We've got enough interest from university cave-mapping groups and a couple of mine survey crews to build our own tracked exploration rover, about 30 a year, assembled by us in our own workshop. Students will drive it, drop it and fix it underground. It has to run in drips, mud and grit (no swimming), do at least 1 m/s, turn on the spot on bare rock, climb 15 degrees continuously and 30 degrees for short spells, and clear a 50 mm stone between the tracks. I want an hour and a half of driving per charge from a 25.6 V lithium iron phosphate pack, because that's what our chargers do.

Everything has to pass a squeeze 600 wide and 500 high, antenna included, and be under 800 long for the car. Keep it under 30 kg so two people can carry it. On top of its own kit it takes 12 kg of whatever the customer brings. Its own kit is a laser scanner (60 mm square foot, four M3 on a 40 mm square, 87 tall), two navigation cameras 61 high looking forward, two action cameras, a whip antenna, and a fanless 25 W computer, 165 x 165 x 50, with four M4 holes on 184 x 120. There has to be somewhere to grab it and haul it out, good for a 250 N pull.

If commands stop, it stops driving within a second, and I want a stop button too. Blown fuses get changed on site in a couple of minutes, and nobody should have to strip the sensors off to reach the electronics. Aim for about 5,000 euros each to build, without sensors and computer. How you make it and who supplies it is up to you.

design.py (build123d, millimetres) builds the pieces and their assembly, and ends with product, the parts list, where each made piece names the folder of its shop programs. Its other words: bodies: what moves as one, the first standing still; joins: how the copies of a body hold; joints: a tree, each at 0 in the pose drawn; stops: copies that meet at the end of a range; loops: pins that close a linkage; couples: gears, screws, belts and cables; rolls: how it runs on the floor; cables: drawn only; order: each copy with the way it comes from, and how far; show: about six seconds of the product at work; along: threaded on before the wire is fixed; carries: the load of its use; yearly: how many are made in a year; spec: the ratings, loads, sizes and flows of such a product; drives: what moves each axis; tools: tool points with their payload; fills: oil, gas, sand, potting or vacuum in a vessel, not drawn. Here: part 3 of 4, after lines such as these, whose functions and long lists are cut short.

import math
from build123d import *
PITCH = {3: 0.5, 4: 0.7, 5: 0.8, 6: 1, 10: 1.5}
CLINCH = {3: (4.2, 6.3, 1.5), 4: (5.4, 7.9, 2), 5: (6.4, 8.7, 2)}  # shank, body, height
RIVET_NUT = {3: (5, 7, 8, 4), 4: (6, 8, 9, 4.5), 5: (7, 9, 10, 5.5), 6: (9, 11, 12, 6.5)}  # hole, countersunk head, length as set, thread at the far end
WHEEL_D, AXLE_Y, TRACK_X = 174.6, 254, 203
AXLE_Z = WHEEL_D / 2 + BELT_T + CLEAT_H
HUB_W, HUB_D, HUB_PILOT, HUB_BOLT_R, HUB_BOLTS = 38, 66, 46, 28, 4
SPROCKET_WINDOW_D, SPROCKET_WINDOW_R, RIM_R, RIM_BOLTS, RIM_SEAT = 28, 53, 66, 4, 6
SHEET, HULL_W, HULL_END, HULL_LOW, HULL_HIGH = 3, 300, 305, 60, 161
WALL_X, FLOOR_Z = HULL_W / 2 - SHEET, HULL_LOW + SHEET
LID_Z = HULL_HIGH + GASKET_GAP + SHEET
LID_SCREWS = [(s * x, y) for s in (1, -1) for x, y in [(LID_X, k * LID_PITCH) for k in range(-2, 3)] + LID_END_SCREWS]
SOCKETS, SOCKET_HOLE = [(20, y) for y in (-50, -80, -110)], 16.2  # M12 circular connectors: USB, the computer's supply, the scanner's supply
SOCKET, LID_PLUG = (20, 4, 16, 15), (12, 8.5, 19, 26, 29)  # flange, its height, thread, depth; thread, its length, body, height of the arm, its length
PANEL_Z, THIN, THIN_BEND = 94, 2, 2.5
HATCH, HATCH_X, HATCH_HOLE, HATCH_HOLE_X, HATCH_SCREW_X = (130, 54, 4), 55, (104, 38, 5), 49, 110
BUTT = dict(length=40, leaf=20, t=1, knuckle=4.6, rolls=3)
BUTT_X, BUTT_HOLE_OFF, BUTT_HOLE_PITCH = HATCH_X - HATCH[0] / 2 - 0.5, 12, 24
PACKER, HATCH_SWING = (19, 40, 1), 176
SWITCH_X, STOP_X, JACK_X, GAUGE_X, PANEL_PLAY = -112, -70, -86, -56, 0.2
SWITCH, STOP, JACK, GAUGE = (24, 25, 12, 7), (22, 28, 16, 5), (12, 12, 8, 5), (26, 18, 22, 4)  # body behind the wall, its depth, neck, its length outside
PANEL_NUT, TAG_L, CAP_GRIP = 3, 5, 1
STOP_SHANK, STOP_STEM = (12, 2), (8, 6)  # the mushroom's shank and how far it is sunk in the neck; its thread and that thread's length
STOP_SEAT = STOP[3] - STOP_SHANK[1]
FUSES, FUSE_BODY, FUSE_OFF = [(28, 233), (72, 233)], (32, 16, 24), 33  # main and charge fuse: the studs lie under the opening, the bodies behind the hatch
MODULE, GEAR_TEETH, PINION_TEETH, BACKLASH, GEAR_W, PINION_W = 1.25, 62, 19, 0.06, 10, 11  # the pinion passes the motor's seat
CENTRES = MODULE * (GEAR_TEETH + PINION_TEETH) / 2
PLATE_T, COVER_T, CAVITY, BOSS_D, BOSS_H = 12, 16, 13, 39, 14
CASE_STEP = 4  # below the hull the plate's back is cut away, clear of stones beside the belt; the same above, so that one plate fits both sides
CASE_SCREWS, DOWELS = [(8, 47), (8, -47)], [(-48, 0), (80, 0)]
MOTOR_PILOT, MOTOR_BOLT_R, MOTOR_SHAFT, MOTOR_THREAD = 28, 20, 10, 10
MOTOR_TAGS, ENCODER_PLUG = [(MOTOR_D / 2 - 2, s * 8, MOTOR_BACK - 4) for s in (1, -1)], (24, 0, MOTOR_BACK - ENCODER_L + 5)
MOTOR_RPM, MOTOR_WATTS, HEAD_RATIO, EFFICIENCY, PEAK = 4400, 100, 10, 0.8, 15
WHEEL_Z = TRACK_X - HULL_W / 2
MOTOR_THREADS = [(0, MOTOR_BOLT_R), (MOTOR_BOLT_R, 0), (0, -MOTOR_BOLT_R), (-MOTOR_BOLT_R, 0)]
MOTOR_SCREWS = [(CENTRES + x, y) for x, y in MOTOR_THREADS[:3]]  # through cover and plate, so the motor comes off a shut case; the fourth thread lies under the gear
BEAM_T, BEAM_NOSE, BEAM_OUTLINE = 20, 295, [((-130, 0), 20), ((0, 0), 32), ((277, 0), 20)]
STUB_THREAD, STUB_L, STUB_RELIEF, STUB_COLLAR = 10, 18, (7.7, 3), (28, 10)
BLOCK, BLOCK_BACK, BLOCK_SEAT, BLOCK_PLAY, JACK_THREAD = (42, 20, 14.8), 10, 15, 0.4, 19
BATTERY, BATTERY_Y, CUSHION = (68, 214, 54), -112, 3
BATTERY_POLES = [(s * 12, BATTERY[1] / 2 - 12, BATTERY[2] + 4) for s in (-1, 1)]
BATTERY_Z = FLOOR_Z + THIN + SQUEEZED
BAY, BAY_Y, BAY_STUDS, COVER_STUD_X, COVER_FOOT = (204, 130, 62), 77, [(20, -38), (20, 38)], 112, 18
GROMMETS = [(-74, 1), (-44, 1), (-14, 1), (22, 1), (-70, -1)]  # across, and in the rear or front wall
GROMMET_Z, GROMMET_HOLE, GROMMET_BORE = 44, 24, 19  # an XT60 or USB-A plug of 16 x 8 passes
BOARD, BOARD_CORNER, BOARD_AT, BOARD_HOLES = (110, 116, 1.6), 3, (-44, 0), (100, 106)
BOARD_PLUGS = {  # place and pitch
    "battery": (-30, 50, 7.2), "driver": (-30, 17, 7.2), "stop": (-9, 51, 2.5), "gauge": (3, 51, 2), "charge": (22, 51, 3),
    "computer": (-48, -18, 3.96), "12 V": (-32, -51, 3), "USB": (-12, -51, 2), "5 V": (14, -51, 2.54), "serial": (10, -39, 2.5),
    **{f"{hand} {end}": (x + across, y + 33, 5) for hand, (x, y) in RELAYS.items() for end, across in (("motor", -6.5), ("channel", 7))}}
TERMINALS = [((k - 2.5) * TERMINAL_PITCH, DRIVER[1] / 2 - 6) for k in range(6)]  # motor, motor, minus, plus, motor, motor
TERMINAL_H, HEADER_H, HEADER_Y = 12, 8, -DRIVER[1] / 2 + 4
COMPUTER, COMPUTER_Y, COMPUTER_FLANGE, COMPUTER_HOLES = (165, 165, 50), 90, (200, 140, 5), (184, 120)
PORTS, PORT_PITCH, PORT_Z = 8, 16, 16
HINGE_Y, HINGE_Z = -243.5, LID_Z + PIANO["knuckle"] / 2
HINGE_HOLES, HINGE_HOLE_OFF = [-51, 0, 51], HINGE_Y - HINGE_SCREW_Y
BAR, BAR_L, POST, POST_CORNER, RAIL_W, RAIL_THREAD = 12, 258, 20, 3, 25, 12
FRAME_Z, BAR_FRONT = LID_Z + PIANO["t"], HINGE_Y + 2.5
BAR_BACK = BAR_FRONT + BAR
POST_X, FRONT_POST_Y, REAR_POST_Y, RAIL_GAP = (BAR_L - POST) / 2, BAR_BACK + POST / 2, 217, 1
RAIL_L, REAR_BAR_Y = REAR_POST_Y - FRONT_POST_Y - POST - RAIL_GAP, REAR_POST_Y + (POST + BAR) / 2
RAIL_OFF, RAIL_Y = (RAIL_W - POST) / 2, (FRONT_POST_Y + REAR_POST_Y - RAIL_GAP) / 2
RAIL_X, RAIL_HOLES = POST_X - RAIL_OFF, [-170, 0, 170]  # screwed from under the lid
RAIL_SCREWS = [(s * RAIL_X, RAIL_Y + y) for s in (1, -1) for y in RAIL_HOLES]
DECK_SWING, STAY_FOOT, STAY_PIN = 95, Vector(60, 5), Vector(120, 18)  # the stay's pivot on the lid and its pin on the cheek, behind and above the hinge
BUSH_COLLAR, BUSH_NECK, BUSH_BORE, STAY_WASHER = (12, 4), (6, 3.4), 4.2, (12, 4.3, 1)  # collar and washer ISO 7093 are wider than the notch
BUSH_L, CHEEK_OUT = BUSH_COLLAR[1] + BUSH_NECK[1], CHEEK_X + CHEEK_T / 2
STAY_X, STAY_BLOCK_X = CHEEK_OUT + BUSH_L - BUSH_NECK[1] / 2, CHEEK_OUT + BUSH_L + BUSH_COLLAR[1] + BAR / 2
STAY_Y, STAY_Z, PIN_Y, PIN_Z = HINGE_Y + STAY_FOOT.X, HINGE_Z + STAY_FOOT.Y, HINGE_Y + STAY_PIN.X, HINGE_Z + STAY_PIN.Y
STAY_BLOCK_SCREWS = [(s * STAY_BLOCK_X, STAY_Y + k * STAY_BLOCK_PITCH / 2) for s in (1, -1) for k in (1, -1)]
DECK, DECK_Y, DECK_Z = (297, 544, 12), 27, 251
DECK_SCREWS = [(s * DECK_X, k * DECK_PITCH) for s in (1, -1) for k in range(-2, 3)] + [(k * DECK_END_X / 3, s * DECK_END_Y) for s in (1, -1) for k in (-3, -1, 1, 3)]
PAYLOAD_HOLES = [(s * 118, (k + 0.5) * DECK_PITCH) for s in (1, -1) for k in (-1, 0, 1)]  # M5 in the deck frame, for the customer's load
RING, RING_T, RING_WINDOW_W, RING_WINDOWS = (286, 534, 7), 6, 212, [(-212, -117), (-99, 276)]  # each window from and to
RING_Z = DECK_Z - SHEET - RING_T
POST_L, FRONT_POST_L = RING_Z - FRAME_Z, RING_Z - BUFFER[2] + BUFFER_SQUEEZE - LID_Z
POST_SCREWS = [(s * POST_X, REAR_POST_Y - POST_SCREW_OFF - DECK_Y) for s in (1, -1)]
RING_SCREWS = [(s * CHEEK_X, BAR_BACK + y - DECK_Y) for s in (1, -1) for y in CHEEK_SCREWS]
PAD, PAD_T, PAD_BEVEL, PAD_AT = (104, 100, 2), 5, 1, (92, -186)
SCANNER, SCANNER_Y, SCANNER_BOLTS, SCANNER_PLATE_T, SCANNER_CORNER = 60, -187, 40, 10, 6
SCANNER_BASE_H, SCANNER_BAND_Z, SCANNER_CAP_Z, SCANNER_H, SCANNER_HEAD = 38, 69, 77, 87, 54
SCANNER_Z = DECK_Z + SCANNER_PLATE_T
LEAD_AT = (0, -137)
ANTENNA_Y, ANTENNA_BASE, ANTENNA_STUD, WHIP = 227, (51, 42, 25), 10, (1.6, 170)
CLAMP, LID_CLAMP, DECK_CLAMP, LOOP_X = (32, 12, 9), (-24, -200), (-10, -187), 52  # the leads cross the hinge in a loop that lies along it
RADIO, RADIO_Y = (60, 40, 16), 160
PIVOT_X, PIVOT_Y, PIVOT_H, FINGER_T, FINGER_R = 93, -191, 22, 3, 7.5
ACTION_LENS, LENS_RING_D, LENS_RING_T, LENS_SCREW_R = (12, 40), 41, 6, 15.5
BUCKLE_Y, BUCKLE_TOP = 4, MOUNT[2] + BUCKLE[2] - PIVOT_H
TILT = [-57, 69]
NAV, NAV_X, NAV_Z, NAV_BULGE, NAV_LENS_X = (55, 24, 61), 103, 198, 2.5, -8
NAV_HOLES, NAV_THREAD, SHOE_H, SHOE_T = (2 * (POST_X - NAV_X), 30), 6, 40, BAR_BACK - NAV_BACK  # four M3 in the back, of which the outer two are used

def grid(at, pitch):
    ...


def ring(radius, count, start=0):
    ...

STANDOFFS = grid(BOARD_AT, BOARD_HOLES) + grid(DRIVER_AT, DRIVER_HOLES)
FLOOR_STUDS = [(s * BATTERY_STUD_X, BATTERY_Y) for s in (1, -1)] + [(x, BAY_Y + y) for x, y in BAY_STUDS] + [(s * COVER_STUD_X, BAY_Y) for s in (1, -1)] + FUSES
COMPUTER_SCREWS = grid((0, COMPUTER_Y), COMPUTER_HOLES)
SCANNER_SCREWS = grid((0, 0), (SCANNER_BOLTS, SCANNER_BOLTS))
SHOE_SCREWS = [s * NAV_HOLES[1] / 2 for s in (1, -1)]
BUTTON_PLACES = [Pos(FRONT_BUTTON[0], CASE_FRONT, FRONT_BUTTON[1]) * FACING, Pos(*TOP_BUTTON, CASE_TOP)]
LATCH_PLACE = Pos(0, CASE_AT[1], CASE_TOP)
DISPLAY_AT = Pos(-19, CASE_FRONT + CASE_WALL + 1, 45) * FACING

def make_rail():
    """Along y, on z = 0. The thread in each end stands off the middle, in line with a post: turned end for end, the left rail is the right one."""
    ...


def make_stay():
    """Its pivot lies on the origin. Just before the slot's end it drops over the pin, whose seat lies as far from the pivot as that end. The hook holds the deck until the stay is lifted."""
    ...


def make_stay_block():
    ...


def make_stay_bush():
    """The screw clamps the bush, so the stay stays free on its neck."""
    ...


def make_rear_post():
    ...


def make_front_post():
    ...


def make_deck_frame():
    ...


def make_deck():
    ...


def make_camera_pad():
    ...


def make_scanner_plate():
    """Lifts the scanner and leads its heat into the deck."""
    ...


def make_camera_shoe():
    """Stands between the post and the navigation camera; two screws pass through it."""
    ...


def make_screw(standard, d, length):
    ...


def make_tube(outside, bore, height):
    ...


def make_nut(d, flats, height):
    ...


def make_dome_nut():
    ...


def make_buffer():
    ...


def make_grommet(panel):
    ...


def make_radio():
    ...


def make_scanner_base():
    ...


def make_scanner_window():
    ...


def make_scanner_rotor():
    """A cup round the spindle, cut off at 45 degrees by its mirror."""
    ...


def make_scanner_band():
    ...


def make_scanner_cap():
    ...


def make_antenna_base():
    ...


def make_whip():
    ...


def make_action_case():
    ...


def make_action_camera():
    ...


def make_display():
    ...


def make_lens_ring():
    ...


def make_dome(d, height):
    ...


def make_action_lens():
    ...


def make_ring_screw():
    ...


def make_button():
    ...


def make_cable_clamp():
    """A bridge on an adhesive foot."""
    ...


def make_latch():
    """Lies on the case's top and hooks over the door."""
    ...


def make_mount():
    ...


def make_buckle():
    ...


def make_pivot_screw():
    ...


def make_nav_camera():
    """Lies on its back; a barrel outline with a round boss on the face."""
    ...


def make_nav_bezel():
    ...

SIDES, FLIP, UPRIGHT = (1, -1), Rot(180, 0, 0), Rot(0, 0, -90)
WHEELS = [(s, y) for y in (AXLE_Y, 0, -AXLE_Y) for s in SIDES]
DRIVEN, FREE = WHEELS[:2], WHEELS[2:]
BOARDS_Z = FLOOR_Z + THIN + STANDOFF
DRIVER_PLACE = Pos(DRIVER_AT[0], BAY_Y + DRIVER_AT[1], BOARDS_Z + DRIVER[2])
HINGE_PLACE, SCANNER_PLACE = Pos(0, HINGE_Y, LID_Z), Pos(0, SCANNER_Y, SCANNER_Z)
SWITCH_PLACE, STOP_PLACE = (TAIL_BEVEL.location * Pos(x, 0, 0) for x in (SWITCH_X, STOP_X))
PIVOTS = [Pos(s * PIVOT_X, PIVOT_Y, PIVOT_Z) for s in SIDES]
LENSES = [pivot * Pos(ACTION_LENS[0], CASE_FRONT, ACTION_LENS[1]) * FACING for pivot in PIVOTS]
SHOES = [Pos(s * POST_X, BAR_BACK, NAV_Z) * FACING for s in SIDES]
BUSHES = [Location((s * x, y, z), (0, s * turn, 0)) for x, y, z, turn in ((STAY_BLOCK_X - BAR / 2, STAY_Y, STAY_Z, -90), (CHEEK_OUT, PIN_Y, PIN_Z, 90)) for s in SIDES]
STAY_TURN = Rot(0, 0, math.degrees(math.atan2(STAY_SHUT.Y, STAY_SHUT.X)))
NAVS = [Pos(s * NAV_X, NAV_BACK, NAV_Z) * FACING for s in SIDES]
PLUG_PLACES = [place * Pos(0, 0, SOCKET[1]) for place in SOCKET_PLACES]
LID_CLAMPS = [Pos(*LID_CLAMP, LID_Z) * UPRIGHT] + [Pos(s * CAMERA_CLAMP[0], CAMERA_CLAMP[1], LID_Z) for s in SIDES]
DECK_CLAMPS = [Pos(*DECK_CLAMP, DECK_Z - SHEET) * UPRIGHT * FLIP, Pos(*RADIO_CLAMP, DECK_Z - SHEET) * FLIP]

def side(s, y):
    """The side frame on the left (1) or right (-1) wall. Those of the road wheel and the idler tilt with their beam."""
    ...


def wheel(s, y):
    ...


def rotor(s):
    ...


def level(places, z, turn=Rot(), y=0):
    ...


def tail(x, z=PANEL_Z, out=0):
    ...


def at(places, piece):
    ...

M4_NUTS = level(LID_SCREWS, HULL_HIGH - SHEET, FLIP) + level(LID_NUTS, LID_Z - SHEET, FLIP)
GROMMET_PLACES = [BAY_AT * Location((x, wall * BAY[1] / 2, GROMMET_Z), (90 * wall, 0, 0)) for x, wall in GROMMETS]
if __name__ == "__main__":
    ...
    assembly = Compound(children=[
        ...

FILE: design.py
        *at([Pos(s * POST_X, FRONT_POST_Y, LID_Z) for s in SIDES], make_front_post()),  # Front post
        *at([Pos(s * POST_X, FRONT_POST_Y, LID_Z + FRONT_POST_L) * FLIP for s in SIDES], make_buffer()),  # Buffer
        *at([Pos(s * POST_X, REAR_POST_Y, FRAME_Z) * Rot(0, 0, 180) for s in SIDES], make_rear_post()),  # Rear post
        *at([Pos(s * RAIL_X, RAIL_Y, LID_Z) * Rot(0, 0, 90 - 90 * s) for s in SIDES], make_rail()),  # Rail
        *at(level(RAIL_SCREWS, LID_Z - SHEET, FLIP), make_screw("ISO10642", 4, 10)),  # Rail screw
        *at([Plane.YZ.offset(s * STAY_X - SHEET / 2).location * Pos(STAY_Y, STAY_Z) * STAY_TURN for s in SIDES], make_stay()),  # Stay
        *at([Pos(s * STAY_BLOCK_X, STAY_Y, LID_Z) for s in SIDES], make_stay_block()),  # Stay block
        *at(level(STAY_BLOCK_SCREWS, LID_Z + BAR), make_screw("ISO4762", 4, 20)),  # Block screw
        *at(BUSHES, make_stay_bush()),  # Stay bush
        *at([bush * Pos(0, 0, BUSH_L) for bush in BUSHES], make_tube(*STAY_WASHER)),  # Stay washer
        *at([bush * Pos(0, 0, BUSH_L + STAY_WASHER[2]) for bush in BUSHES], make_screw("ISO7380", 4, 16)),  # Stay screw
        *at([Location((s * POST_X, y, z + BAR / 2), (turn, 0, 0)) for y, z, turn in ((BAR_BACK, LID_Z, 90), (REAR_BAR_Y + BAR / 2, FRAME_Z, -90)) for s in SIDES], make_screw("ISO10642", 4, 30)),  # Frame screw
        Pos(0, DECK_Y, RING_Z) * make_deck_frame(),  # Deck frame-1
        *at(level(POST_SCREWS, RING_Z + RING_T, y=DECK_Y), make_screw("ISO10642", 5, 14)),  # Post screw
        *at(level(RING_SCREWS, RING_Z + RING_T, y=DECK_Y), make_screw("ISO10642", 4, 16)),  # Cheek screw
        Pos(0, DECK_Y, DECK_Z - SHEET) * make_deck(),  # Deck-1
        *at(level(DECK_SCREWS, DECK_Z, y=DECK_Y), make_screw("ISO7046", 4, 8)),  # Deck screw
        Pos(*LEAD_AT, DECK_Z) * make_grommet(SHEET),  # Deck grommet-1
        *at(LID_CLAMPS + DECK_CLAMPS, make_cable_clamp()),  # Cable clamp

        Pos(0, SCANNER_Y, DECK_Z) * make_scanner_plate(),  # Scanner plate-1
        SCANNER_PLACE * make_scanner_base(),  # Scanner base-1
        SCANNER_PLACE * Pos(0, 0, SCANNER_BASE_H) * make_scanner_window(),  # Scanner window-1
        SCANNER_PLACE * Pos(0, 0, SCANNER_BASE_H + 0.1) * make_scanner_rotor(),  # Scanner mirror-1
        SCANNER_PLACE * Pos(0, 0, SCANNER_BAND_Z) * make_scanner_band(),  # Scanner band-1
        SCANNER_PLACE * Pos(0, 0, SCANNER_CAP_Z) * make_scanner_cap(),  # Scanner cap-1
        *at(level(SCANNER_SCREWS, DECK_Z - SHEET, FLIP, SCANNER_Y), make_screw("ISO4762", 3, 20)),  # Scanner screw
        Pos(0, ANTENNA_Y, DECK_Z) * make_antenna_base(),  # Antenna base-1
        Pos(0, ANTENNA_Y, DECK_Z + ANTENNA_BASE[2]) * make_whip(),  # Antenna whip-1
        Pos(0, ANTENNA_Y, DECK_Z - SHEET) * FLIP * make_nut(ANTENNA_STUD, 14, 3),  # Antenna nut-1
        Pos(0, RADIO_Y, DECK_Z - SHEET - RADIO[2]) * make_radio(),  # Radio-1

        *at([Pos(s * PAD_AT[0], PAD_AT[1], DECK_Z) for s in SIDES], make_camera_pad()),  # Camera pad
        *at([pivot * Pos(0, BUCKLE_Y, -PIVOT_H) for pivot in PIVOTS], make_mount()),  # Adhesive mount
        *at(PIVOTS, make_buckle()),  # Buckle
        *at([pivot * Location((-2.5 * FINGER_T, 0, 0), (0, -90, 0)) for pivot in PIVOTS], make_pivot_screw()),  # Pivot screw
        *at([pivot * Location((2.5 * FINGER_T, 0, 0), (0, 90, 0)) for pivot in PIVOTS], make_dome_nut()),  # Pivot nut
        *at(PIVOTS, make_action_case()),  # Action case
        *at(PIVOTS, make_action_camera()),  # Action camera
        *at([pivot * DISPLAY_AT for pivot in PIVOTS], make_display()),  # Action display
        *at([pivot * LATCH_PLACE for pivot in PIVOTS], make_latch()),  # Case latch
        *at(LENSES, make_lens_ring()),  # Lens ring
        *at(LENSES, make_action_lens()),  # Action lens
        *at([lens * Pos(*place, LENS_RING_T - 1.5) for lens in LENSES for place in ring(LENS_SCREW_R, 6)], make_ring_screw()),  # Ring screw
        *at([pivot * place for pivot in PIVOTS for place in BUTTON_PLACES], make_button()),  # Case button

        *at(SHOES, make_camera_shoe()),  # Camera shoe
        *at([shoe * Pos(0, y, -POST) * FLIP for shoe in SHOES for y in SHOE_SCREWS], make_screw("ISO4762", 3, 40)),  # Shoe screw
        *at(NAVS, make_nav_camera()),  # Navigation camera
        *at([nav * Pos(NAV_LENS_X, 0, NAV[1] + 0.8) for nav in NAVS], make_nav_bezel()),  # Focus ring
        *at([nav * Pos(NAV_LENS_X, 0, NAV[1] + 3.8) for nav in NAVS], make_dome(10, 1)),  # Navigation lens
    ])


def copies(name, count, set_number=0):
    """The names of one set of so many copies."""
    return [f"{name}-{set_number * count + k + 1}" for k in range(count)]


def one_each(set_number, *names):
    return [f"{name}-{set_number + 1}" for name in names]


def made(name, material, finish, **more):
    return {name: {"folder": name.lower().replace(" ", "_"), "material": material, "finish": finish, **more}}


def bought(what, material, finish, grams, **more):
    return {"bought": what, "material": material, "finish": finish, "grams": grams, **more}


def thread(male, d, pitch, z0, z1, place=(0, 0)):
    return {"male": male, "d": d, "pitch": pitch, "from": [*place, z0], "to": [*place, z1]}


def panel_nut(d, pitch, grams, sealing=""):
    return bought(f"panel nut M{d} x {pitch}{sealing}", "brass", "nickel", grams, threads=[thread(False, d, pitch, 0, PANEL_NUT)])


def panel_unit(what, material, finish, grams, sizes, *more_threads):
    return bought(what, material, finish, grams, threads=[thread(True, sizes[2], 1, -SHEET, sizes[3]), *more_threads])


def lid_connector(name, coding):
    return {f"{name} socket": bought(f"circular connector M12 {coding}, panel, front mount, IP67, with a 700 mm lead", "brass", "nickel", 21,
                                     threads=[thread(True, SOCKET[2], 1.5, 0, -SOCKET[3]), thread(False, LID_PLUG[0], 1, SOCKET[1], SOCKET[1] - LID_PLUG[1] - 1)]),
            f"{name} plug": bought(f"circular cable plug M12 {coding}, angled, IP67", "PA6", SATIN, 23, threads=[thread(True, LID_PLUG[0], 1, 0, -LID_PLUG[1])])}


def put(names, way=None, travel=60):
    """One step of assembly: from a direction, or by a path of several moves."""
    step = {"put": [names] if isinstance(names, str) else names}
    if way and isinstance(way[0], (list, tuple)):
        step["path"] = way
    elif way:
        step.update({"from": way, "travel": travel})
    return step


UP, DOWN, FORE, AFT = (0, 0, 1), (0, 0, -1), (0, -1, 0), (0, 1, 0)
BLACK, SATIN, CAMERA_BLACK = "#141417 anodised", "#17171a plastic", "#101012 plastic"
SHEET_ALLOY, BAR_ALLOY, AXLE_STEEL, GEAR_STEEL = "aluminium 5052-H32", "aluminium 6061-T6", "alloy steel 42CrMo4", "case-hardening steel 16MnCr5"
GEARMOTOR = f"DC motor 24 V {MOTOR_WATTS} W, {MOTOR_RPM} rpm, with {HEAD_RATIO}:1 planetary head of 52 mm and 500-count encoder"
MOTOR_DRIVER = "two-channel regenerating motor driver 6 to 34 V, 2 x 30 A, with encoder inputs and a TTL serial port"
STOP_BUTTON = "latching mushroom stop switch with a screw-on head, M16, 1 NC, 3 A 30 V, IP65"
TRACK = "robot track 102 x 1575: two-ply chevron belting, finger-spliced endless, with 31 riveted drive lugs at 50.8"
BEARING = "ball bearing 6002-2RS, 15 x 32 x 9, greased, with a contact seal each side"
LASER_SCANNER, ANTENNA = "laser scanner with its mirror motor, 270 degrees, 30 m, 12 V 8 W (UTM-30LX)", "whip antenna on a stud base, 50 ohm"
ACTION, ACTION_MOUNT = "action camera with built-in battery, in a clear case (HD Hero)", "flat adhesive mount with quick-release buckle"
NAVIGATION = "IEEE 1394 camera 640 x 480, 12 V 1 W (Fire-i)"
DECK_HINGE, HATCH_HINGE = "piano hinge 144 x 28 x 1, stainless", "butt hinge 40 x 40 x 1, stainless"

PIECES = {
    **made("Hull top", SHEET_ALLOY, BLACK), **made("Hull floor", SHEET_ALLOY, BLACK), **made("Hull side", SHEET_ALLOY, BLACK), **made("Mirrored hull side", SHEET_ALLOY, BLACK),
    **made("Lid", SHEET_ALLOY, BLACK), **made("Lid gasket", "foam", "black rubber"),
    **made("Hatch", SHEET_ALLOY, BLACK), **made("Hatch gasket", "foam", "black rubber"), **made("Hinge packer", SHEET_ALLOY, BLACK),
    **made("Gearbox plate", BAR_ALLOY, BLACK, threads=[thread(False, 5, PITCH[5], CASE_STEP, PLATE_T, place) for place in CASE_SCREWS]), **made("Gearbox cover", BAR_ALLOY, BLACK),
    **made("Pinion", GEAR_STEEL, "steel"), **made("Gear", GEAR_STEEL, "steel"), **made("Drive axle", AXLE_STEEL, "zinc steel"),
    **made("Side beam", BAR_ALLOY, BLACK, threads=[thread(False, STUB_THREAD, PITCH[STUB_THREAD], 0, BEAM_T)]),
    **made("Tension block", "aluminium 7075-T6", BLACK, threads=[thread(False, STUB_THREAD, PITCH[STUB_THREAD], 0, BLOCK[2])]),
    **made("Stub axle", AXLE_STEEL, "zinc steel", threads=[thread(True, STUB_THREAD, PITCH[STUB_THREAD], BEAM_T - STUB_L, BEAM_T - STUB_RELIEF[1])]),
    **made("Drive hub", BAR_ALLOY, BLACK), **made("Idler hub", BAR_ALLOY, BLACK), **made("Sprocket", "acetal (POM)", SATIN),
    **made("Drive disc", "acetal (POM)", SATIN), **made("Idler disc", "acetal (POM)", SATIN),
    **made("Battery tray", SHEET_ALLOY, "aluminium"), **made("Battery strap", SHEET_ALLOY, "aluminium"),
    **made("Battery cushion", "foam", "black rubber"), **made("Strap cushion", "foam", "black rubber"),
    **made("Electronics tray", SHEET_ALLOY, "aluminium"), **made("Electronics cover", "PC", "clear"), **made("Power board", "FR4", "green plastic"),
    **made("Front bar", BAR_ALLOY, "aluminium"), **made("Rear bar", BAR_ALLOY, "aluminium"), **made("Rail", BAR_ALLOY, "aluminium"), **made("Rest pad", "PC", SATIN),
    **made("Front post", BAR_ALLOY, BLACK), **made("Rear post", BAR_ALLOY, BLACK), **made("Deck frame", BAR_ALLOY, BLACK, threads=[thread(False, 5, PITCH[5], 0, RING_T, place) for place in PAYLOAD_HOLES]), **made("Deck", SHEET_ALLOY, BLACK),
    **made("Cheek", BAR_ALLOY, BLACK), **made("Stay", SHEET_ALLOY, BLACK), **made("Stay block", BAR_ALLOY, BLACK), **made("Stay bush", AXLE_STEEL, "blackened steel"),
    **made("Scanner plate", BAR_ALLOY, BLACK), **made("Camera pad", "acrylic", CAMERA_BLACK), **made("Camera shoe", BAR_ALLOY, BLACK),

    **{f"Clinch nut M{d}": {"bought": f"CLINCH M{d}"} for d in CLINCH},

    **{f"Rivet nut M{d}": bought(f"blind rivet nut M{d}, countersunk head, knurled, sheet 1.5-3.5", "steel", "zinc steel", grams, threads=[thread(False, d, PITCH[d], threaded - length, -length)], set=True)
       for (d, (_, _, length, threaded)), grams in zip(RIVET_NUT.items(), (0.8, 1.2, 1.7, 3.5))},
    **{name: {"bought": standard} for name, standard in {
        "Gasket spacer": "ISO7089 M5", "Stay screw": "ISO7380 M4x16", "Block screw": "ISO4762 M4x20", "Bar screw": "ISO4762 M4x20",
        "Floor stud": "STUD M4x16", "Lock nut": "ISO10511 M4", "Rim nut": "ISO10511 M4", "Standoff": "STANDOFF M3x10", "Case dowel": "ISO2338 4x12",
        "Hub screw": "ISO7380 M4x14", "Rim screw": "ISO4762 M4x25", "Beam screw": "ISO4762 M6x20", "Jack screw": "ISO4762 M5x20", "Shoe screw": "ISO4762 M3x40",
        "Lid screw": "ISO10642 M4x10", "Rail screw": "ISO10642 M4x10", "Post screw": "ISO10642 M5x14", "Cheek screw": "ISO10642 M4x16", "Board screw": "ISO7380 M3x6", "Computer screw": "ISO7380 M4x10",
        "Case screw": "ISO4762 M5x16", "Gearbox screw": "ISO4762 M5x35", "Motor screw": "ISO4762 M4x30", "Scanner screw": "ISO4762 M3x20",
        "Buffer": "FOOT 10x3", "Pivot nut": "DIN1587 M5"}.items()},
    **{name: {"bought": standard, "finish": "stainless steel"} for name, standard in {
        "Frame screw": "ISO10642 M4x30", "Leaf screw": "ISO10642 M3x6", "Packer screw": "ISO7380 M3x12", "Hatch screw": "ISO7380 M3x6", "Hinge screw": "ISO7045 M3x6"}.items()},
    **{name: bought(f"countersunk screw ISO 7046 M4 x {length}, cross recess", "stainless steel 304", "stainless steel", grams, threads=[thread(True, 4, PITCH[4], -2.5, -length)])
       for name, length, grams in (("Handle screw", 12, 1.4), ("Deck screw", 8, 1))},
    "Bearing inner ring": bought(BEARING, "bearing steel 100Cr6", "steel", 9), "Bearing outer ring": bought(BEARING, "bearing steel 100Cr6", "steel", 21),
    "Belt": bought(TRACK, "rubber", "black rubber", 510), "Belt carcass": bought(TRACK, "fabric", "#c05a26 fabric", 250),
    **lid_connector("USB", "A, 8 pins"), **lid_connector("Computer", "A, 4 pins, 4 A"), **lid_connector("Scanner", "B, 5 pins, 4 A"),  # no plug fits another's socket
    "Socket nut": panel_nut(SOCKET[2], 1.5, 3), "Antenna nut": panel_nut(ANTENNA_STUD, 1, 2),
    **{f"{name} nut": panel_nut(unit[2], 1, grams, ", with a sealing ring") for name, unit, grams in (("Jack", JACK, 1), ("Gauge", GAUGE, 4), ("Stop button", STOP, 3))},
    "Hatch thumb screw": bought("knurled thumb screw M5 x 12, with collar and nylon locking patch, head 20 x 11.5", "steel", "zinc steel", 15, threads=[thread(True, 5, PITCH[5], 0, -12)]),
    "Deck thumb screw": bought("knurled thumb screw M5 x 20, with collar and nylon locking patch, head 20 x 11.5", "steel", "blackened steel", 16.7, threads=[thread(True, 5, PITCH[5], 0, -20)]),
    "Pinion key": bought("parallel key DIN6885 A 3 x 3 x 10, steel C45", "steel", "steel", 0.7),
    "Gear key": bought("parallel key DIN6885 A 5 x 5 x 10, steel C45", "steel", "steel", 1.8),
    "Hub key": bought("parallel key DIN6885 A 5 x 5 x 20, steel C45", "steel", "steel", 3.7),
    "Stay washer": bought("large or penny washer ISO7093 M4, 12 x 1, zinc steel", "mild steel", "zinc steel", 0.77),
    "Shim": bought("shim ring 15 x 21 x 1, steel, DIN 988", "steel", "steel", 1.3),
    "Circlip": bought("shaft circlip DIN 471 15 x 1, groove 14.3 x 1.1", "spring steel", "blackened steel", 0.72, flexible=True),
    "Shaft seal": bought("rotary shaft seal 15 x 26 x 7, type A, nbr", "rubber NBR", "black rubber", 5.5),
    "Tray grommet": bought("open rubber grommet 27 x 19 x 6", "rubber", "black rubber", 1.9),
    "Deck grommet": bought("open rubber grommet 27 x 19 x 7", "rubber", "black rubber", 2.1),
    "Cable clamp": bought("adhesive flat cable clamp with foam liner, 28 x 6 opening", "PA6", SATIN, 1.6),
    "Handle": bought("bow handle, 122 x 20 fixing holes", "zinc", CAMERA_BLACK, 86),
    "Deck hinge fixed leaf": bought(DECK_HINGE, "stainless steel 304", "stainless steel", 21), "Deck hinge moving leaf": bought(DECK_HINGE, "stainless steel 304", "stainless steel", 18),
    "Hatch hinge fixed leaf": bought(HATCH_HINGE, "stainless steel 304", "stainless steel", 9), "Hatch hinge moving leaf": bought(HATCH_HINGE, "stainless steel 304", "stainless steel", 7),

    "Gearmotor": bought(GEARMOTOR, "steel", "#8d9096 paint", 1270, threads=[thread(False, 4, PITCH[4], 0, -MOTOR_THREAD, place) for place in MOTOR_THREADS]),
    "Motor shaft": bought(GEARMOTOR, "steel", "steel", 30),
    "Battery": bought("LiFePO4 battery pack 25.6 V 6.4 Ah, 30 A, with protection board and thermistor", "ABS", "#2456a8 plastic", 1600),
    "Fuse holder": bought("blade fuse holder with 40 A 32 V fuse", "PA6", SATIN, 18), "Charge fuse holder": bought("blade fuse holder with 3 A 32 V fuse", "PA6", SATIN, 18),
    "Main switch": panel_unit("heavy-duty toggle switch M12, on-off, 1-pole, 50 A 32 V DC", "PA6", SATIN, 38, SWITCH),
    "Switch boot": bought("sealing boot with a moulded-in nut M12 x 1", "silicone", "black rubber", 5, threads=[thread(False, SWITCH[2], 1, 0, SWITCH[3] + 1)]),
    "Charge jack": panel_unit("sealed DC panel socket 5.5 x 2.1, M8, 3 A, IP67", "brass", "nickel", 6, JACK), "Jack cap": bought("push-on sealing cap for an M8 neck", "silicone", "black rubber", 0.4),
    "Battery gauge": panel_unit("eight-step LED battery gauge 24 V, 22 mm, IP65", "ABS", SATIN, 14, GAUGE),
    "Stop button": panel_unit(STOP_BUTTON, "PA6", "yellow plastic", 14, STOP, thread(False, STOP_STEM[0], 1, STOP_SEAT, STOP_SEAT - STOP_STEM[1] - 2)),
    "Stop button head": bought(STOP_BUTTON, "PA6", "red plastic", 8, threads=[thread(True, STOP_STEM[0], 1, STOP_SEAT, STOP_SEAT - STOP_STEM[1])]),
    "Motor driver": bought(MOTOR_DRIVER, "FR4", "#1d3f8f plastic", 24), "Driver heat sink": bought(MOTOR_DRIVER, "aluminium", "aluminium", 27),
    "Driver terminals": bought(MOTOR_DRIVER, "PA6", SATIN, 16), "Driver header": bought(MOTOR_DRIVER, "PA6", SATIN, 3),
    "Computer": bought("fanless computer 9 to 36 V, 25 W, in a closed finned case with flanges, with USB and IEEE 1394 in sealed sockets, IP65", "aluminium", "#202024 paint", 1300),
    "Radio": bought("USB radio modem 5 V 2 W", "ABS", SATIN, 55),
    "Antenna base": bought(ANTENNA, "ABS", SATIN, 70, threads=[thread(True, ANTENNA_STUD, 1, 0, -12)]), "Antenna whip": bought(ANTENNA, "stainless steel 304", "blackened steel", 3),
    "Scanner base": bought(LASER_SCANNER, "aluminium", CAMERA_BLACK, 140, threads=[thread(False, 3, PITCH[3], 0, 9, place) for place in SCANNER_SCREWS]),
    "Scanner window": bought(LASER_SCANNER, "PC", "#08080a plastic", 13), "Scanner mirror": bought(LASER_SCANNER, "PC", "chrome", 25),
    "Scanner band": bought(LASER_SCANNER, "PC", "#f0501e plastic", 8), "Scanner cap": bought(LASER_SCANNER, "PC", CAMERA_BLACK, 24),
    "Adhesive mount": bought(ACTION_MOUNT, "PC", CAMERA_BLACK, 10), "Buckle": bought(ACTION_MOUNT, "PC", CAMERA_BLACK, 9),
    "Pivot screw": bought("thumb screw M5 x 20 with a long knob", "stainless steel 304", CAMERA_BLACK, 9, threads=[thread(True, 5, PITCH[5], -8, -20)]),
    "Action case": bought(ACTION, "PC", "clear", 52), "Action camera": bought(ACTION, "PC", "#c9c6c2 plastic", 94), "Action display": bought(ACTION, "glass", "#5d645c plastic", 1),
    "Case latch": bought(ACTION, "PC", CAMERA_BLACK, 8), "Lens ring": bought(ACTION, "PC", CAMERA_BLACK, 5), "Action lens": bought(ACTION, "glass", "#24252b plastic", 4),
    "Ring screw": bought(ACTION, "stainless steel 304", "chrome", 0.2, threads=[thread(True, 2, -0.8, 0, -7)]), "Case button": bought(ACTION, "stainless steel 304", "chrome", 2),
    "Navigation camera": bought(NAVIGATION, "PC", "#8f959d plastic", 54, threads=[thread(False, 3, PITCH[3], 0, NAV_THREAD, place) for place in grid((0, 0), NAV_HOLES)]),
    "Focus ring": bought(NAVIGATION, "ABS", "chrome", 4), "Navigation lens": bought(NAVIGATION, "glass", "#08080a plastic", 0.3),
}

HANDS = ("left", "right")
WHEEL_NAMES = [f"{hand} {kind}" for kind in ("drive wheel", "road wheel", "idler") for hand in HANDS]
ACTION_PARTS = [one_each(k, "Action case", "Action camera", "Action display", "Case latch", "Lens ring", "Action lens") + copies("Ring screw", 6, k) + copies("Case button", 2, k) for k in (0, 1)]
NAV_PARTS = [one_each(k, "Navigation camera", "Focus ring", "Navigation lens") for k in (0, 1)]
SCANNER_PARTS = one_each(0, "Scanner base", "Scanner window", "Scanner band", "Scanner cap")
CLAMPS = copies("Cable clamp", len(LID_CLAMPS + DECK_CLAMPS))
CONNECTORS = ("USB", "Computer", "Scanner")
WALLS = ["Hull side-1", "Mirrored hull side-1"]

BODIES = {
    "hull": ["Hull top-1"],
    **{WHEEL_NAMES[k]: one_each(k, "Drive axle", "Gear", "Gear key", "Hub key", "Shim", "Drive hub", "Drive disc", "Idler disc", "Sprocket", "Circlip") + [f"Circlip-{7 + k}"] + copies("Bearing inner ring", 2, k)
       + copies("Hub screw", 2 * HUB_BOLTS, k) + copies("Rim screw", RIM_BOLTS, k) + copies("Rim nut", RIM_BOLTS, k) for k in (0, 1)},
    **{WHEEL_NAMES[k]: one_each(k - 2, "Idler hub") + one_each(k, "Idler disc") + one_each(k + 4, "Idler disc") + copies("Bearing outer ring", 2, k) + copies("Hub screw", 2 * HUB_BOLTS, k) for k in range(2, 6)},
    **{f"{hand} motor": one_each(k, "Motor shaft", "Pinion", "Pinion key") for k, hand in enumerate(HANDS)},
    "hatch": ["Hatch-1", "Hatch hinge moving leaf-1", *copies("Hatch screw", 2), *copies("Clinch nut M3", 2, 1)],
    "hatch screw": ["Hatch thumb screw-1"],
    "deck": one_each(0, "Deck hinge moving leaf", "Front bar", "Rear bar", "Rest pad", "Deck frame", "Deck", "Deck grommet", "Scanner plate", "Antenna base", "Antenna whip", "Antenna nut", "Radio") + SCANNER_PARTS + CLAMPS[3:]
    + [copy for name in ("Stay bush", "Stay washer", "Stay screw", "Frame screw") for copy in copies(name, 2, 1)]
    + [copy for name in ("Cheek", "Bar screw", "Rear post", "Post screw", "Camera pad", "Adhesive mount", "Buckle", "Pivot screw", "Pivot nut") for copy in copies(name, 2)]
    + copies("Cheek screw", 4) + copies("Scanner screw", 4) + copies("Leaf screw", len(HINGE_HOLES)) + copies("Deck screw", len(DECK_SCREWS)),
    "deck screw": ["Deck thumb screw-1"],
    **{f"{hand} stay": one_each(k, "Stay") for k, hand in enumerate(HANDS)},
    "scanner mirror": ["Scanner mirror-1"],
    **{f"{hand} action camera": ACTION_PARTS[k] for k, hand in enumerate(HANDS)},
}

SPACERS = copies("Gasket spacer", len(LID_SCREWS) + 1)
M4_NUT_NAMES = copies("Clinch nut M4", len(M4_NUTS))
RIM_NUT_NAMES, LID_NUT_NAMES = M4_NUT_NAMES[:len(LID_SCREWS)], M4_NUT_NAMES[len(LID_SCREWS):] + copies("Clinch nut M3", 2) + ["Clinch nut M5-1"]
NOSE_NUT_NAMES, TAIL_NUT_NAMES = copies("Rivet nut M4", 4), copies("Rivet nut M3", 2) + ["Rivet nut M5-9"]
BEVEL_NUT_NAMES = copies("Rivet nut M4", 4, 1)
WALL_NUT_NAMES = [copies("Rivet nut M5", 4, k) + copies("Rivet nut M6", 4, k) for k in (0, 1)]

# Screws without a lock nut or a locking patch go in with medium threadlocker; liquid gasket seals each gearbox in its joint and against the hull wall. Neither is drawn
JOINS = [
    ["Hull top-1", "Hull floor-1", "weld"], *[[wall, panel, "weld"] for wall in WALLS for panel in ("Hull top-1", "Hull floor-1")],
    *[[nut, "Hull top-1", "press"] for nut in RIM_NUT_NAMES], *[[nut, "Lid-1", "press"] for nut in LID_NUT_NAMES], *[[nut, "Hatch-1", "press"] for nut in copies("Clinch nut M3", 2, 1)],
    *[[nut, "Hull top-1", "stake"] for nut in NOSE_NUT_NAMES + TAIL_NUT_NAMES + BEVEL_NUT_NAMES], *[[nut, wall, "stake"] for wall, nuts in zip(WALLS, WALL_NUT_NAMES) for nut in nuts],
    *[[stud, "Hull floor-1", "press"] for stud in copies("Floor stud", len(FLOOR_STUDS))],
    *[[standoff, "Electronics tray-1", "press"] for standoff in copies("Standoff", len(STANDOFFS))],
    *[[grommet, "Electronics tray-1", "snap"] for grommet in copies("Tray grommet", len(GROMMETS))], ["Deck grommet-1", "Deck-1", "snap"], ["Jack cap-1", "Charge jack-1", "press"],
    ["Lid gasket-1", "Hull top-1", "glue"], ["Hatch gasket-1", "Hull top-1", "glue"], ["Rest pad-1", "Rear bar-1", "glue"], ["Radio-1", "Deck-1", "glue"],
    *[[spacer, "Hull top-1", "glue"] for spacer in SPACERS[:-1]], [SPACERS[-1], "Rivet nut M5-9", "glue"],
    *[[clamp, "Lid-1", "glue"] for clamp in CLAMPS[:3]], *[[clamp, "Deck-1", "glue"] for clamp in CLAMPS[3:]],
    ["Battery cushion-1", "Battery tray-1", "glue"], ["Strap cushion-1", "Battery strap-1", "glue"],
    *[[bearing, f"Idler hub-{k + 1}", "press"] for k in range(4) for bearing in copies("Bearing outer ring", 2, k + 2)],
    *[join for k in (0, 1) for join in (
        [f"Bearing outer ring-{2 * k + 1}", f"Gearbox plate-{k + 1}", "press"], [f"Bearing outer ring-{2 * k + 2}", f"Gearbox cover-{k + 1}", "press"],
        one_each(k, "Shaft seal", "Gearbox cover") + ["press"], one_each(k, "Pinion", "Motor shaft") + ["glue"],  # keyed, with retaining compound
        *[[dowel, f"Gearbox plate-{k + 1}", "press"] for dowel in copies("Case dowel", 2, k)],
        *[[part, f"Action case-{k + 1}", "press"] for part in copies("Case button", 2, k) + one_each(k, "Case latch")],
        [f"Camera pad-{k + 1}", "Deck-1", "glue"], one_each(k, "Adhesive mount", "Camera pad") + ["glue"], one_each(k, "Buffer", "Front post") + ["glue"])],
]

BUTT_AXIS = (BUTT_X, HULL_END + SHEET + BUTT["knuckle"] / 2, PANEL_Z)
UNSCREW = {"hatch": 16 * 360, "deck": 26 * 360}  # these free the thumb screws
JOINTS = [
    *[{"name": name, "type": "hinge", "on": "hull", "moves": name, "at": list((side(*w) * Pos(0, 0, WHEEL_Z)).position), "axis": [1, 0, 0]} for name, w in zip(WHEEL_NAMES, WHEELS)],
    *[{"name": f"{hand} motor", "type": "hinge", "on": "hull", "moves": f"{hand} motor", "at": [s * HULL_W / 2, AXLE_Y - CENTRES, AXLE_Z], "axis": [1, 0, 0]} for hand, s in zip(HANDS, SIDES)],
    {"name": "hatch", "type": "hinge", "on": "hull", "moves": "hatch", "at": BUTT_AXIS, "axis": UP, "range": [0, HATCH_SWING], "after": {"hatch screw": UNSCREW["hatch"]}, "holds_by": "hand"},
    {"name": "hatch screw", "type": "screw", "on": "hull", "moves": "hatch screw", "at": [HATCH_SCREW_X, HULL_END, PANEL_Z], "axis": AFT, "pitch": PITCH[5], "range": [0, UNSCREW["hatch"]], "comes_out": True},
    {"name": "deck", "type": "hinge", "on": "hull", "moves": "deck", "at": [0, HINGE_Y, HINGE_Z], "axis": [1, 0, 0], "range": [0, DECK_SWING], "after": {"deck screw": UNSCREW["deck"]}, "holds_by": "hand"},
    *[{"name": f"{hand} stay", "type": "hinge", "on": "hull", "moves": f"{hand} stay", "at": [s * STAY_X, STAY_Y, STAY_Z], "axis": [1, 0, 0]} for hand, s in zip(HANDS, SIDES)],
    {"name": "deck screw", "type": "screw", "on": "hull", "moves": "deck screw", "at": [0, REAR_BAR_Y, LID_Z], "axis": UP, "pitch": PITCH[5], "range": [0, UNSCREW["deck"]], "comes_out": True},
    {"name": "scanner mirror", "type": "hinge", "on": "deck", "moves": "scanner mirror", "at": [0, SCANNER_Y, SCANNER_Z + SCANNER_BASE_H], "axis": UP},
    *[{"name": f"{hand} camera tilt", "type": "hinge", "on": "deck", "moves": f"{hand} action camera", "at": list(PIVOTS[k].position), "axis": [1, 0, 0], "range": TILT,
       "holds_by": one_each(k, "Buckle", "Action case")} for k, hand in enumerate(HANDS)],
]

PAYLOAD = 12
RATIO = HEAD_RATIO * GEAR_TEETH / PINION_TEETH
WHEEL_TORQUE = MOTOR_WATTS / (MOTOR_RPM * math.pi / 30) * RATIO * EFFICIENCY


def gearbox_steps(k):
    out, back, keyward = (SIDES[k], 0, 0), (-SIDES[k], 0, 0), list(Plane(wheel(*DRIVEN[k])).x_dir)
    bearing = [[f"Bearing {part} ring-{2 * k + n}" for part in ("inner", "outer")] for n in (1, 2)]
    return [
        {"group": f"{HANDS[k]} axle", "steps": [put(one_each(k, "Drive axle")), put(one_each(k, "Gear key"), keyward, 20), put(one_each(k, "Gear"), back, 30), put(one_each(k, "Shim"), back, 20)]},
        {"group": f"{HANDS[k]} cover", "steps": [put(one_each(k, "Gearbox cover")), put(bearing[1], back, 30), put(one_each(k, "Shaft seal"), out, 20)]},
        {"group": f"{HANDS[k]} motor", "steps": [put(one_each(k, "Gearmotor", "Motor shaft")), put(one_each(k, "Pinion key"), list(Plane(rotor(SIDES[k])).x_dir), 40), put(one_each(k, "Pinion"), out, 20)]},
        {"group": f"{HANDS[k]} gearbox", "steps": [
            put(one_each(k, "Gearbox plate")), put(copies("Case dowel", 2, k), out, 20), put(bearing[0], out, 30),
            put(f"@{HANDS[k]} axle", out, 30), put(f"@{HANDS[k]} cover", out, 80), put(copies("Case screw", 2, k), out, 70),
            put(f"@{HANDS[k]} motor", back, 40), put(copies("Motor screw", len(MOTOR_SCREWS), k), out, 80)]},
        put(f"@{HANDS[k]} gearbox", out, 150), put(copies("Gearbox screw", 4, k), out, 100),
        put(f"Circlip-{7 + k}", out), put(one_each(k, "Hub key"), keyward, 120)]


def beam_steps(k):
    out = (SIDES[k], 0, 0)
    return [{"group": f"{HANDS[k]} beam", "steps": [put(one_each(k, "Side beam")), put(one_each(k, "Tension block"), (-SIDES[k], 0, 0), 20), put(one_each(k, "Jack screw"), list(Plane(side(SIDES[k], 0)).x_dir), 30),
                                                    put(one_each(k, "Stub axle") + one_each(k + 2, "Stub axle"), out, 30)]},
            put(f"@{HANDS[k]} beam", out, 90), put(copies("Beam screw", 4, k), out, 100)]


def wheel_steps(k):
    """A wheel goes on its axle without its outer disc."""
    out, back = (WHEELS[k][0], 0, 0), (-WHEELS[k][0], 0, 0)
    if k < 2:
        steps = [put(one_each(k, "Drive hub")), put(one_each(k, "Drive disc"), back, 20), put(one_each(k, "Sprocket"), out, 40),
                 put(copies("Rim screw", RIM_BOLTS, k), out, 45), put(copies("Rim nut", RIM_BOLTS, k), back, 20)]
    else:
        steps = [put(one_each(k - 2, "Idler hub")), *[put(one_each(2 * k + n, "Bearing inner ring", "Bearing outer ring"), way, 20) for n, way in enumerate((back, out))],
                 put(one_each(k + 4, "Idler disc"), back, 20)]
    return [{"group": WHEEL_NAMES[k], "steps": steps + [put(copies("Hub screw", HUB_BOLTS, 2 * k), back, 25)]}, put(f"@{WHEEL_NAMES[k]}", out), put(one_each(k, "Circlip"), out, 20)]


def belt_steps(k):
    """The belt slides straight on, its lugs into the sprocket's pockets; the outer discs then shut them in."""
    out, wheels = (SIDES[k], 0, 0), range(k, len(WHEELS), 2)
    return [put(one_each(k, "Belt", "Belt carcass"), out, 120), put([f"Idler disc-{n + 1}" for n in wheels], out),
            put([screw for n in wheels for screw in copies("Hub screw", HUB_BOLTS, 2 * n + 1)], out)]


def rail_steps(k):
    return [{"group": f"{HANDS[k]} rail", "steps": [
        put(one_each(k, "Rail")), put(one_each(k, "Front post"), FORE, 20), put(one_each(k, "Frame screw"), FORE, 40), put(one_each(k, "Buffer"), UP, 10),
        put(one_each(k, "Camera shoe"), FORE, 20), put(NAV_PARTS[k], FORE, 20), put(copies("Shoe screw", 2, k), [(0, 45, 0), (0, 0, 80)])]},
        put(f"@{HANDS[k]} rail", UP, 20), put(copies("Rail screw", len(RAIL_HOLES), k), DOWN, 30)]


def stay_steps(k):
    out, back = (SIDES[k], 0, 0), (-SIDES[k], 0, 0)
    return [{"group": f"{HANDS[k]} stay", "steps": [put(one_each(k, "Stay block")), *[put(name, back, 25) for name in one_each(k, "Stay bush", "Stay", "Stay washer", "Stay screw")]]},
            *[put(name, out, 90) for name in (f"Stay bush-{k + 3}", f"@{HANDS[k]} stay", *one_each(k + 2, "Stay washer", "Stay screw"))]]


def from_inside(names, way, across):
    """Down through the hull's opening, across, and on to its place against way."""
    return put(names, [way, across, (0, 0, 140)])


ORDER = [
    # The bare panels are welded from outside in a jig; the walls' holes are then drilled in line and the hull is anodised. Only after that does any steel go in.
    put("Hull floor-1"), put("Hull top-1", UP, 120), *[put(wall, (s, 0, 0), 20) for wall, s in zip(WALLS, SIDES)],
    put(copies("Floor stud", len(FLOOR_STUDS)), DOWN, 30),  # the press reaches the studs and the rim's nuts through the opening
    *[from_inside(nut, (0, 0, -10), (-x / 2, -y / 2, 0)) for nut, (x, y) in zip(RIM_NUT_NAMES, LID_SCREWS)],
    put(NOSE_NUT_NAMES, FORE, 20), put(TAIL_NUT_NAMES, AFT, 20), put(BEVEL_NUT_NAMES, (0, 1, 1), 20), *[put(nuts, (s, 0, 0), 20) for nuts, s in zip(WALL_NUT_NAMES, SIDES)],
    put("Handle-1", FORE, 20), put(copies("Handle screw", 4), FORE, 50),
    put("Handle-2", (0, 1, 1), 20), put(copies("Handle screw", 4, 1), (0, 1, 1), 50),
    from_inside(["Charge jack-1", "Battery gauge-1"], (0, -15, 0), (0, -90, 0)), put(["Jack nut-1", "Gauge nut-1"], AFT, 20), put("Jack cap-1", AFT, 20),
    from_inside(["Main switch-1", "Stop button-1"], (0, -25, -25), (20, -70, 0)), put(["Switch boot-1", "Stop button nut-1"], (0, 1, 1), 40), put("Stop button head-1", (0, 1, 1), 40),
    from_inside(["Fuse holder-1", "Charge fuse holder-1"], (0, 0, 20), (0, -70, 0)), put(copies("Lock nut", 2, 3), UP, 140),
    put("Hatch gasket-1", AFT, 30), put(SPACERS[-1], AFT, 30), put("Hinge packer-1", AFT, 30),
    {"group": "hatch", "steps": [put("Hatch-1"), put(copies("Clinch nut M3", 2, 1), FORE, 10), put(["Hatch hinge fixed leaf-1", "Hatch hinge moving leaf-1"], AFT, 10), put(copies("Hatch screw", 2), AFT, 15)]},
    put("@hatch", AFT, 30), put(copies("Packer screw", 2) + ["Hatch thumb screw-1"], AFT, 40),
    *[step for k in (0, 1) for step in gearbox_steps(k) + beam_steps(k)],
    *[step for k in range(6) for step in wheel_steps(k)],
    *belt_steps(0), *belt_steps(1),
    {"group": "electronics", "steps": [
        put("Electronics tray-1"), put(copies("Standoff", len(STANDOFFS)), DOWN, 20), put(copies("Tray grommet", 4), AFT, 15), put("Tray grommet-5", FORE, 15), put("Power board-1", UP),
        put(one_each(0, "Motor driver", "Driver heat sink", "Driver terminals", "Driver header"), UP), put(copies("Board screw", len(STANDOFFS)), UP)]},
    put("@electronics", UP, 140), put(copies("Lock nut", 2, 1), UP, 140), put("Electronics cover-1", UP, 140), put(copies("Lock nut", 2, 2), UP, 140),
    put("Battery tray-1", UP, 140), put("Battery cushion-1", UP, 140), put("Battery-1", UP, 140),
    {"group": "battery strap", "steps": [put("Battery strap-1"), put("Strap cushion-1", DOWN, 70)]}, put("@battery strap", UP, 140), put(copies("Lock nut", 2), UP, 140),
    put("Lid gasket-1", UP, 40), put(SPACERS[:-1], UP, 40),
    {"group": "lid", "steps": [
        put("Lid-1"), put(LID_NUT_NAMES, DOWN, 10), put([f"{name} socket-1" for name in CONNECTORS] + CLAMPS[:3], UP, 20), put(copies("Socket nut", len(SOCKETS)), DOWN, 20), *rail_steps(0), *rail_steps(1)]},
    put("@lid", UP, 50), put(copies("Lid screw", len(LID_SCREWS)), UP, 100),
    put(["Computer-1"] + [f"{name} plug-1" for name in CONNECTORS], UP, 100), put(copies("Computer screw", len(COMPUTER_SCREWS)), UP, 100),
    {"group": "frame", "steps": [
        put("Front bar-1"), put(["Deck hinge fixed leaf-1", "Deck hinge moving leaf-1"], DOWN, 10), put(copies("Leaf screw", len(HINGE_HOLES)), DOWN, 15),
        put(copies("Cheek", 2), AFT, 20), put(copies("Bar screw", 2), AFT, 150), *stay_steps(0), *stay_steps(1),
        put("Deck frame-1", UP, 20), put(copies("Cheek screw", len(RING_SCREWS)), UP, 20), put(copies("Rear post", 2), DOWN, 20), put(copies("Post screw", 2), UP, 20),
        put("Rear bar-1", AFT, 80), put(copies("Frame screw", 2, 1), AFT, 100), put("Rest pad-1", DOWN, 10)]},
    put("@frame", UP, 100), put(copies("Hinge screw", 2) + copies("Block screw", 4) + ["Deck thumb screw-1"], UP, 100),
    {"group": "deck", "steps": [
        put("Deck-1"), put(["Scanner plate-1", "Deck grommet-1"], UP, 20), put(SCANNER_PARTS + ["Scanner mirror-1"], UP, 20), put(copies("Scanner screw", 4) + ["Radio-1"] + CLAMPS[3:], DOWN, 30),
        put(["Antenna base-1", "Antenna whip-1"], UP, 120), put("Antenna nut-1", DOWN, 30)]},
    put("@deck", UP, 30), put(copies("Deck screw", len(DECK_SCREWS)), UP, 210), put(copies("Camera pad", 2), UP, 210),
    *[step for k in (0, 1) for step in (
        {"group": f"{HANDS[k]} action camera", "steps": [put(one_each(k, "Adhesive mount", "Buckle")), put(ACTION_PARTS[k], UP, 30), put(one_each(k, "Pivot screw"), (-1, 0, 0), 50), put(one_each(k, "Pivot nut"), (1, 0, 0), 40)]},
        put(f"@{HANDS[k]} action camera", UP, 210))],
]


def cable(d, finish, *points, body="hull"):
    """A cable from corner to corner, bent round each on three diameters; a body's name among the points holds for those after it."""
    corners = []
    for point in points:
        if isinstance(point, str):
            body = point
        else:
            corners.append((body, Vector(point)))
    legs = [(b - a).normalized() for (_, a), (_, b) in zip(corners, corners[1:])]
    stations = [(*corners[0], legs[0])]
    for (name, corner), before, after in zip(corners[1:], legs, legs[1:]):
        reach = max(3 * d * math.tan(math.radians(before.get_angle(after)) / 2), 1)
        stations += [(name, corner - before * reach, before), (name, corner + after * reach, after)]
    return {"d": d, "finish": finish, "through": [[name, [round(v, 2) for v in point], [round(v, 3) for v in way]] for name, point, way in stations + [(*corners[-1], legs[-1])]]}


def down_to(end, z):
    return [(end.X, end.Y, z), end]


def plug(name, pole, z):
    """From the height z down through a plug of the power board, to its pad."""
    x, y, pitch = BOARD_PLUGS[name]
    return down_to(Vector(BOARD_AT[0] + x + pole * pitch / 2, BAY_Y + BOARD_AT[1] + y, BOARDS_Z + BOARD[2]), z)


def terminal(k, z):
    return down_to((DRIVER_PLACE * Pos(*TERMINALS[k], TERMINAL_H - 2)).position, z)


def at_wall(k, across, up, *depths):
    """Points in line with one of the tray's grommets, so far inside its wall."""
    return [(GROMMET_PLACES[k] * Pos(across, up * GROMMETS[k][1], depth)).position for depth in depths]


def tags(place, sizes, ahead):
    """For each tag of a panel unit, its end and a point straight before it."""
    return [[(place * Pos(s * sizes[0] / 4, 0, -SHEET - sizes[1] - TAG_L - z)).position for z in (0, ahead)] for s in (-1, 1)]


def from_tail(start, across, up, name, pole):
    """A thin lead over the motors and through the second grommet to its plug."""
    x = GROMMETS[1][0] + across
    return [*start, (Vector(start[-1]).X, 238, 126), (x, 198, 128 + up), *at_wall(1, across, up, -23, 6), *plug(name, pole, WALL_Z + up)]


def service_loop(n, across, up):
    """Out of the tray, round beside the battery and up to one of the lid's sockets: the lid lifts 400 mm on it, and is laid aside."""
    (x, y), turn, lane = SOCKETS[n], -210 + 5 * n, -135 + 5 * n
    return [*at_wall(4, across, up, turn - BAY_Y + BAY[1] / 2), (lane, turn, 115), (lane, y, 131), *down_to(Vector(x, y, LID_Z - SOCKET[3]), 131)]


def lid_plug(n, x):
    """Out of an angled plug, as far as x."""
    end = (PLUG_PLACES[n] * Pos(-LID_PLUG[4], 0, LID_PLUG[3] - LID_PLUG[1])).position
    return [end, (x, end.Y, end.Z)]


def port(k):
    """The first stretch out of one of the computer's sockets."""
    return [((k - (PORTS - 1) / 2) * PORT_PITCH, COMPUTER_Y - COMPUTER[1] / 2 + y, LID_Z + PORT_Z) for y in (2, -22)]


def hinge_loop(n):
    """Forward on the lid, through its clamp, round in a U and back through the deck's. There are 170 mm between the clamps, which the open deck parts by 146 at most."""
    low, high = (clamp[1] + 8 * (1 - n) for clamp in (LID_CLAMP, DECK_CLAMP))
    return [(LANES[n], low, ON_LID), (LOOP_X - 27, low, ON_LID), (LOOP_X, low + 3, ON_LID + 20), "deck", (LOOP_X, high - 3, UNDER_DECK - 20), (LOOP_X - 27, high, UNDER_DECK), (LANES[n] + 12, high, UNDER_DECK)]


def to_scanner(n):
    """Up through the deck's grommet and into the scanner's outlet."""
    x, y, z = 4 * n - 2, LEAD_AT[1] + 5 * n, SCANNER_Z + 14
    return [(LANES[n] + 12, y, 229), (x, y, 229), (x, y, z), (x, SCANNER_Y + SCANNER / 2 + 3, z)]


RED, BLUE, GREY = "red plastic", "blue plastic", "black rubber"
MAIN, MOTOR = 4.2, 3.4  # silicone wire of 4 and 2.5 mm2
WALL_Z, ON_LID, UNDER_DECK, RADIO_Z, LANES = FLOOR_Z + GROMMET_Z, LID_Z + CLAMP[2] / 2, DECK_Z - SHEET - CLAMP[2] / 2, DECK_Z - SHEET - RADIO[2] / 2, [-44, -50, -56]
POLES = [down_to(Vector(pole) + Vector(0, BATTERY_Y, BATTERY_Z), 140)[::-1] for pole in BATTERY_POLES]
FUSE_ENDS = [Vector(x + s * 13.5, y + FUSE_OFF, FLOOR_Z + FUSE_BODY[2]) for x, y in FUSES for s in (-1, 1)]
SWITCH_TAGS, STOP_TAGS, JACK_TAGS, GAUGE_TAGS = tags(SWITCH_PLACE, SWITCH, 25), tags(STOP_PLACE, STOP, 10), tags(tail(JACK_X), JACK, 20), tags(tail(GAUGE_X), GAUGE, 14)
MOTOR_ENDS = [sorted(((side(s, AXLE_Y) * Pos(CENTRES + x + 0.4, y, z - 3)).position for x, y, z in MOTOR_TAGS), key=lambda end: end.Z) for s in SIDES]
ENCODER_ENDS = [(side(s, AXLE_Y) * Pos(CENTRES, 0, 0) * Pos(*ENCODER_PLUG)).position for s in SIDES]
HEADER_ENDS = [(DRIVER_PLACE * Pos(x, HEADER_Y, HEADER_H)).position for x in (18, 4, -18)]

# Supply rails:
#   25.6 V, 30 A: battery - 40 A main fuse - 50 A main switch - power board, in 4 mm2. The peak is 2 x 13.2 A for the motors and 2 A for the rest.
#   Motor rail, 25.6 V: a 30 A fuse of its own on the board - driver. No relay parts the driver from the battery, which takes what the motors give back.
#   25.6 V, 0.5 A, fused on the board: the gauge, and both relays' coils through the stop button and the watchdog's transistor.
#   25.6 V, 4 A, fused on the board: both converters and the computer (1.1 A), whose buses feed the radio (2 W) and the navigation cameras (1 W each).
#   12 V, 3 A: the board's converter - scanner (0.7 A).
#   5 V, 3 A: the board's converter - serial bridge, watchdog, and a free accessory plug.
#   Charging, 2 A: jack - the board's blocking diode - 3 A fuse - the battery's side of the main switch. The jack's pin is dead without a charger.
# Each track motor (5 A rated, limited to 13.2 A, 2.5 mm2) has one channel of the driver, through a changeover relay on the board. The driver also feeds and reads its encoder.
# The computer's commands come by USB to the board's serial bridge, go on to the driver, and retrigger the watchdog, which is a timer and has no program.
# The stop button, 0.3 s without a command or a dead supply drops both relays: each parts its motor from the driver and shorts it. That brakes the rover,
# which then creeps at about 0.1 m/s on a slope of 20 degrees with its payload. There is no mechanical brake and no fan.
# The scanner drives its own mirror motor. The action cameras run on their own cells and have no lead.
# Leads end in keyed plugs, of a different kind for each voltage and use; those on the board and the units are left out
CABLES = [
    cable(MAIN, RED, *POLES[1], *down_to(FUSE_ENDS[0], 140)),
    cable(MAIN, RED, *down_to(FUSE_ENDS[1], 128)[::-1], (0, 244, 128), (-40, 244, 106), *SWITCH_TAGS[1][::-1]),
    cable(MAIN, RED, *SWITCH_TAGS[0], (-112, 228, 130), (-100, 198, 130), *at_wall(0, -3.6, 0, -23), *plug("battery", -1, WALL_Z)),
    cable(MAIN, GREY, *POLES[0], *at_wall(0, 3.6, 33, -23), *at_wall(0, 3.6, 0, -23), *plug("battery", 1, WALL_Z)),
    cable(2.6, RED, *down_to(FUSE_ENDS[1], 100)[::-1], *down_to(FUSE_ENDS[2], 100)),
    cable(1.8, RED, *down_to(FUSE_ENDS[3], 134)[::-1], (-30, 200, 134), *at_wall(1, 5.4, 4, -23, 6), *plug("charge", 2, WALL_Z + 4)),
    *[cable(1.8, colour, *from_tail(JACK_TAGS[n], 1 + 2.2 * n, 4, "charge", 2 * n - 2)) for n, colour in enumerate((RED, GREY))],
    *[cable(1.6, colour, *from_tail(GAUGE_TAGS[n], 2 + 2 * n, -4, "gauge", 2 * n - 1)) for n, colour in enumerate((RED, GREY))],
    *[cable(1.6, BLUE, *from_tail(STOP_TAGS[n], 2.5 * n - 6, 0, "stop", 2 * n - 1)) for n in (0, 1)],
    *[cable(MAIN, colour, *plug("driver", 1 - 2 * n, 112 + 5 * n)[::-1], *terminal(2 + n, 112 + 5 * n)) for n, colour in enumerate((GREY, RED))],
    *[cable(MOTOR, colour, *plug(f"{hand} channel", 1 - 2 * n, 98 + 4 * n)[::-1], *[(*bend, 98 + 4 * n) for bend in bends], *terminal(4 - 4 * k + n, 98 + 4 * n))
      for k, (hand, bends) in enumerate(zip(HANDS, ([(74, 114)], []))) for n, colour in enumerate((RED, BLUE))],
    *[cable(MOTOR, colour, MOTOR_ENDS[k][n], MOTOR_ENDS[k][n] + Vector(0, -7, 0), *at_wall(3 - k, 7 * n - 3.5, -2, -11, 20), *plug(f"{hand} motor", 2 * n - 1, WALL_Z + 4 * n))
      for k, hand in enumerate(HANDS) for n, colour in enumerate((RED, BLUE))],
    *[cable(3, GREY, ENCODER_ENDS[k], ENCODER_ENDS[k] + Vector(0, -7, 0), *at_wall(3 - k, 0, 4, -11, 12), *down_to(HEADER_ENDS[k], 104)) for k in (0, 1)],
    cable(3, GREY, *plug("serial", 0, 98)[::-1], *down_to(HEADER_ENDS[2], 98)),
    cable(3, GREY, *plug("USB", 0, WALL_Z + 3)[::-1], *at_wall(4, 5, 3, 4), *service_loop(0, 5, 3)),
    cable(4, GREY, *plug("computer", 0, WALL_Z - 3)[::-1], *at_wall(4, 0, -3, 20), *service_loop(1, 0, -3)),
    cable(3, GREY, *plug("12 V", 0, WALL_Z)[::-1], *service_loop(2, -6, 0)),
    cable(4, GREY, *lid_plug(0, -24), *port(2)[::-1]),
    cable(4, GREY, *lid_plug(1, -40), *port(1)[::-1]),
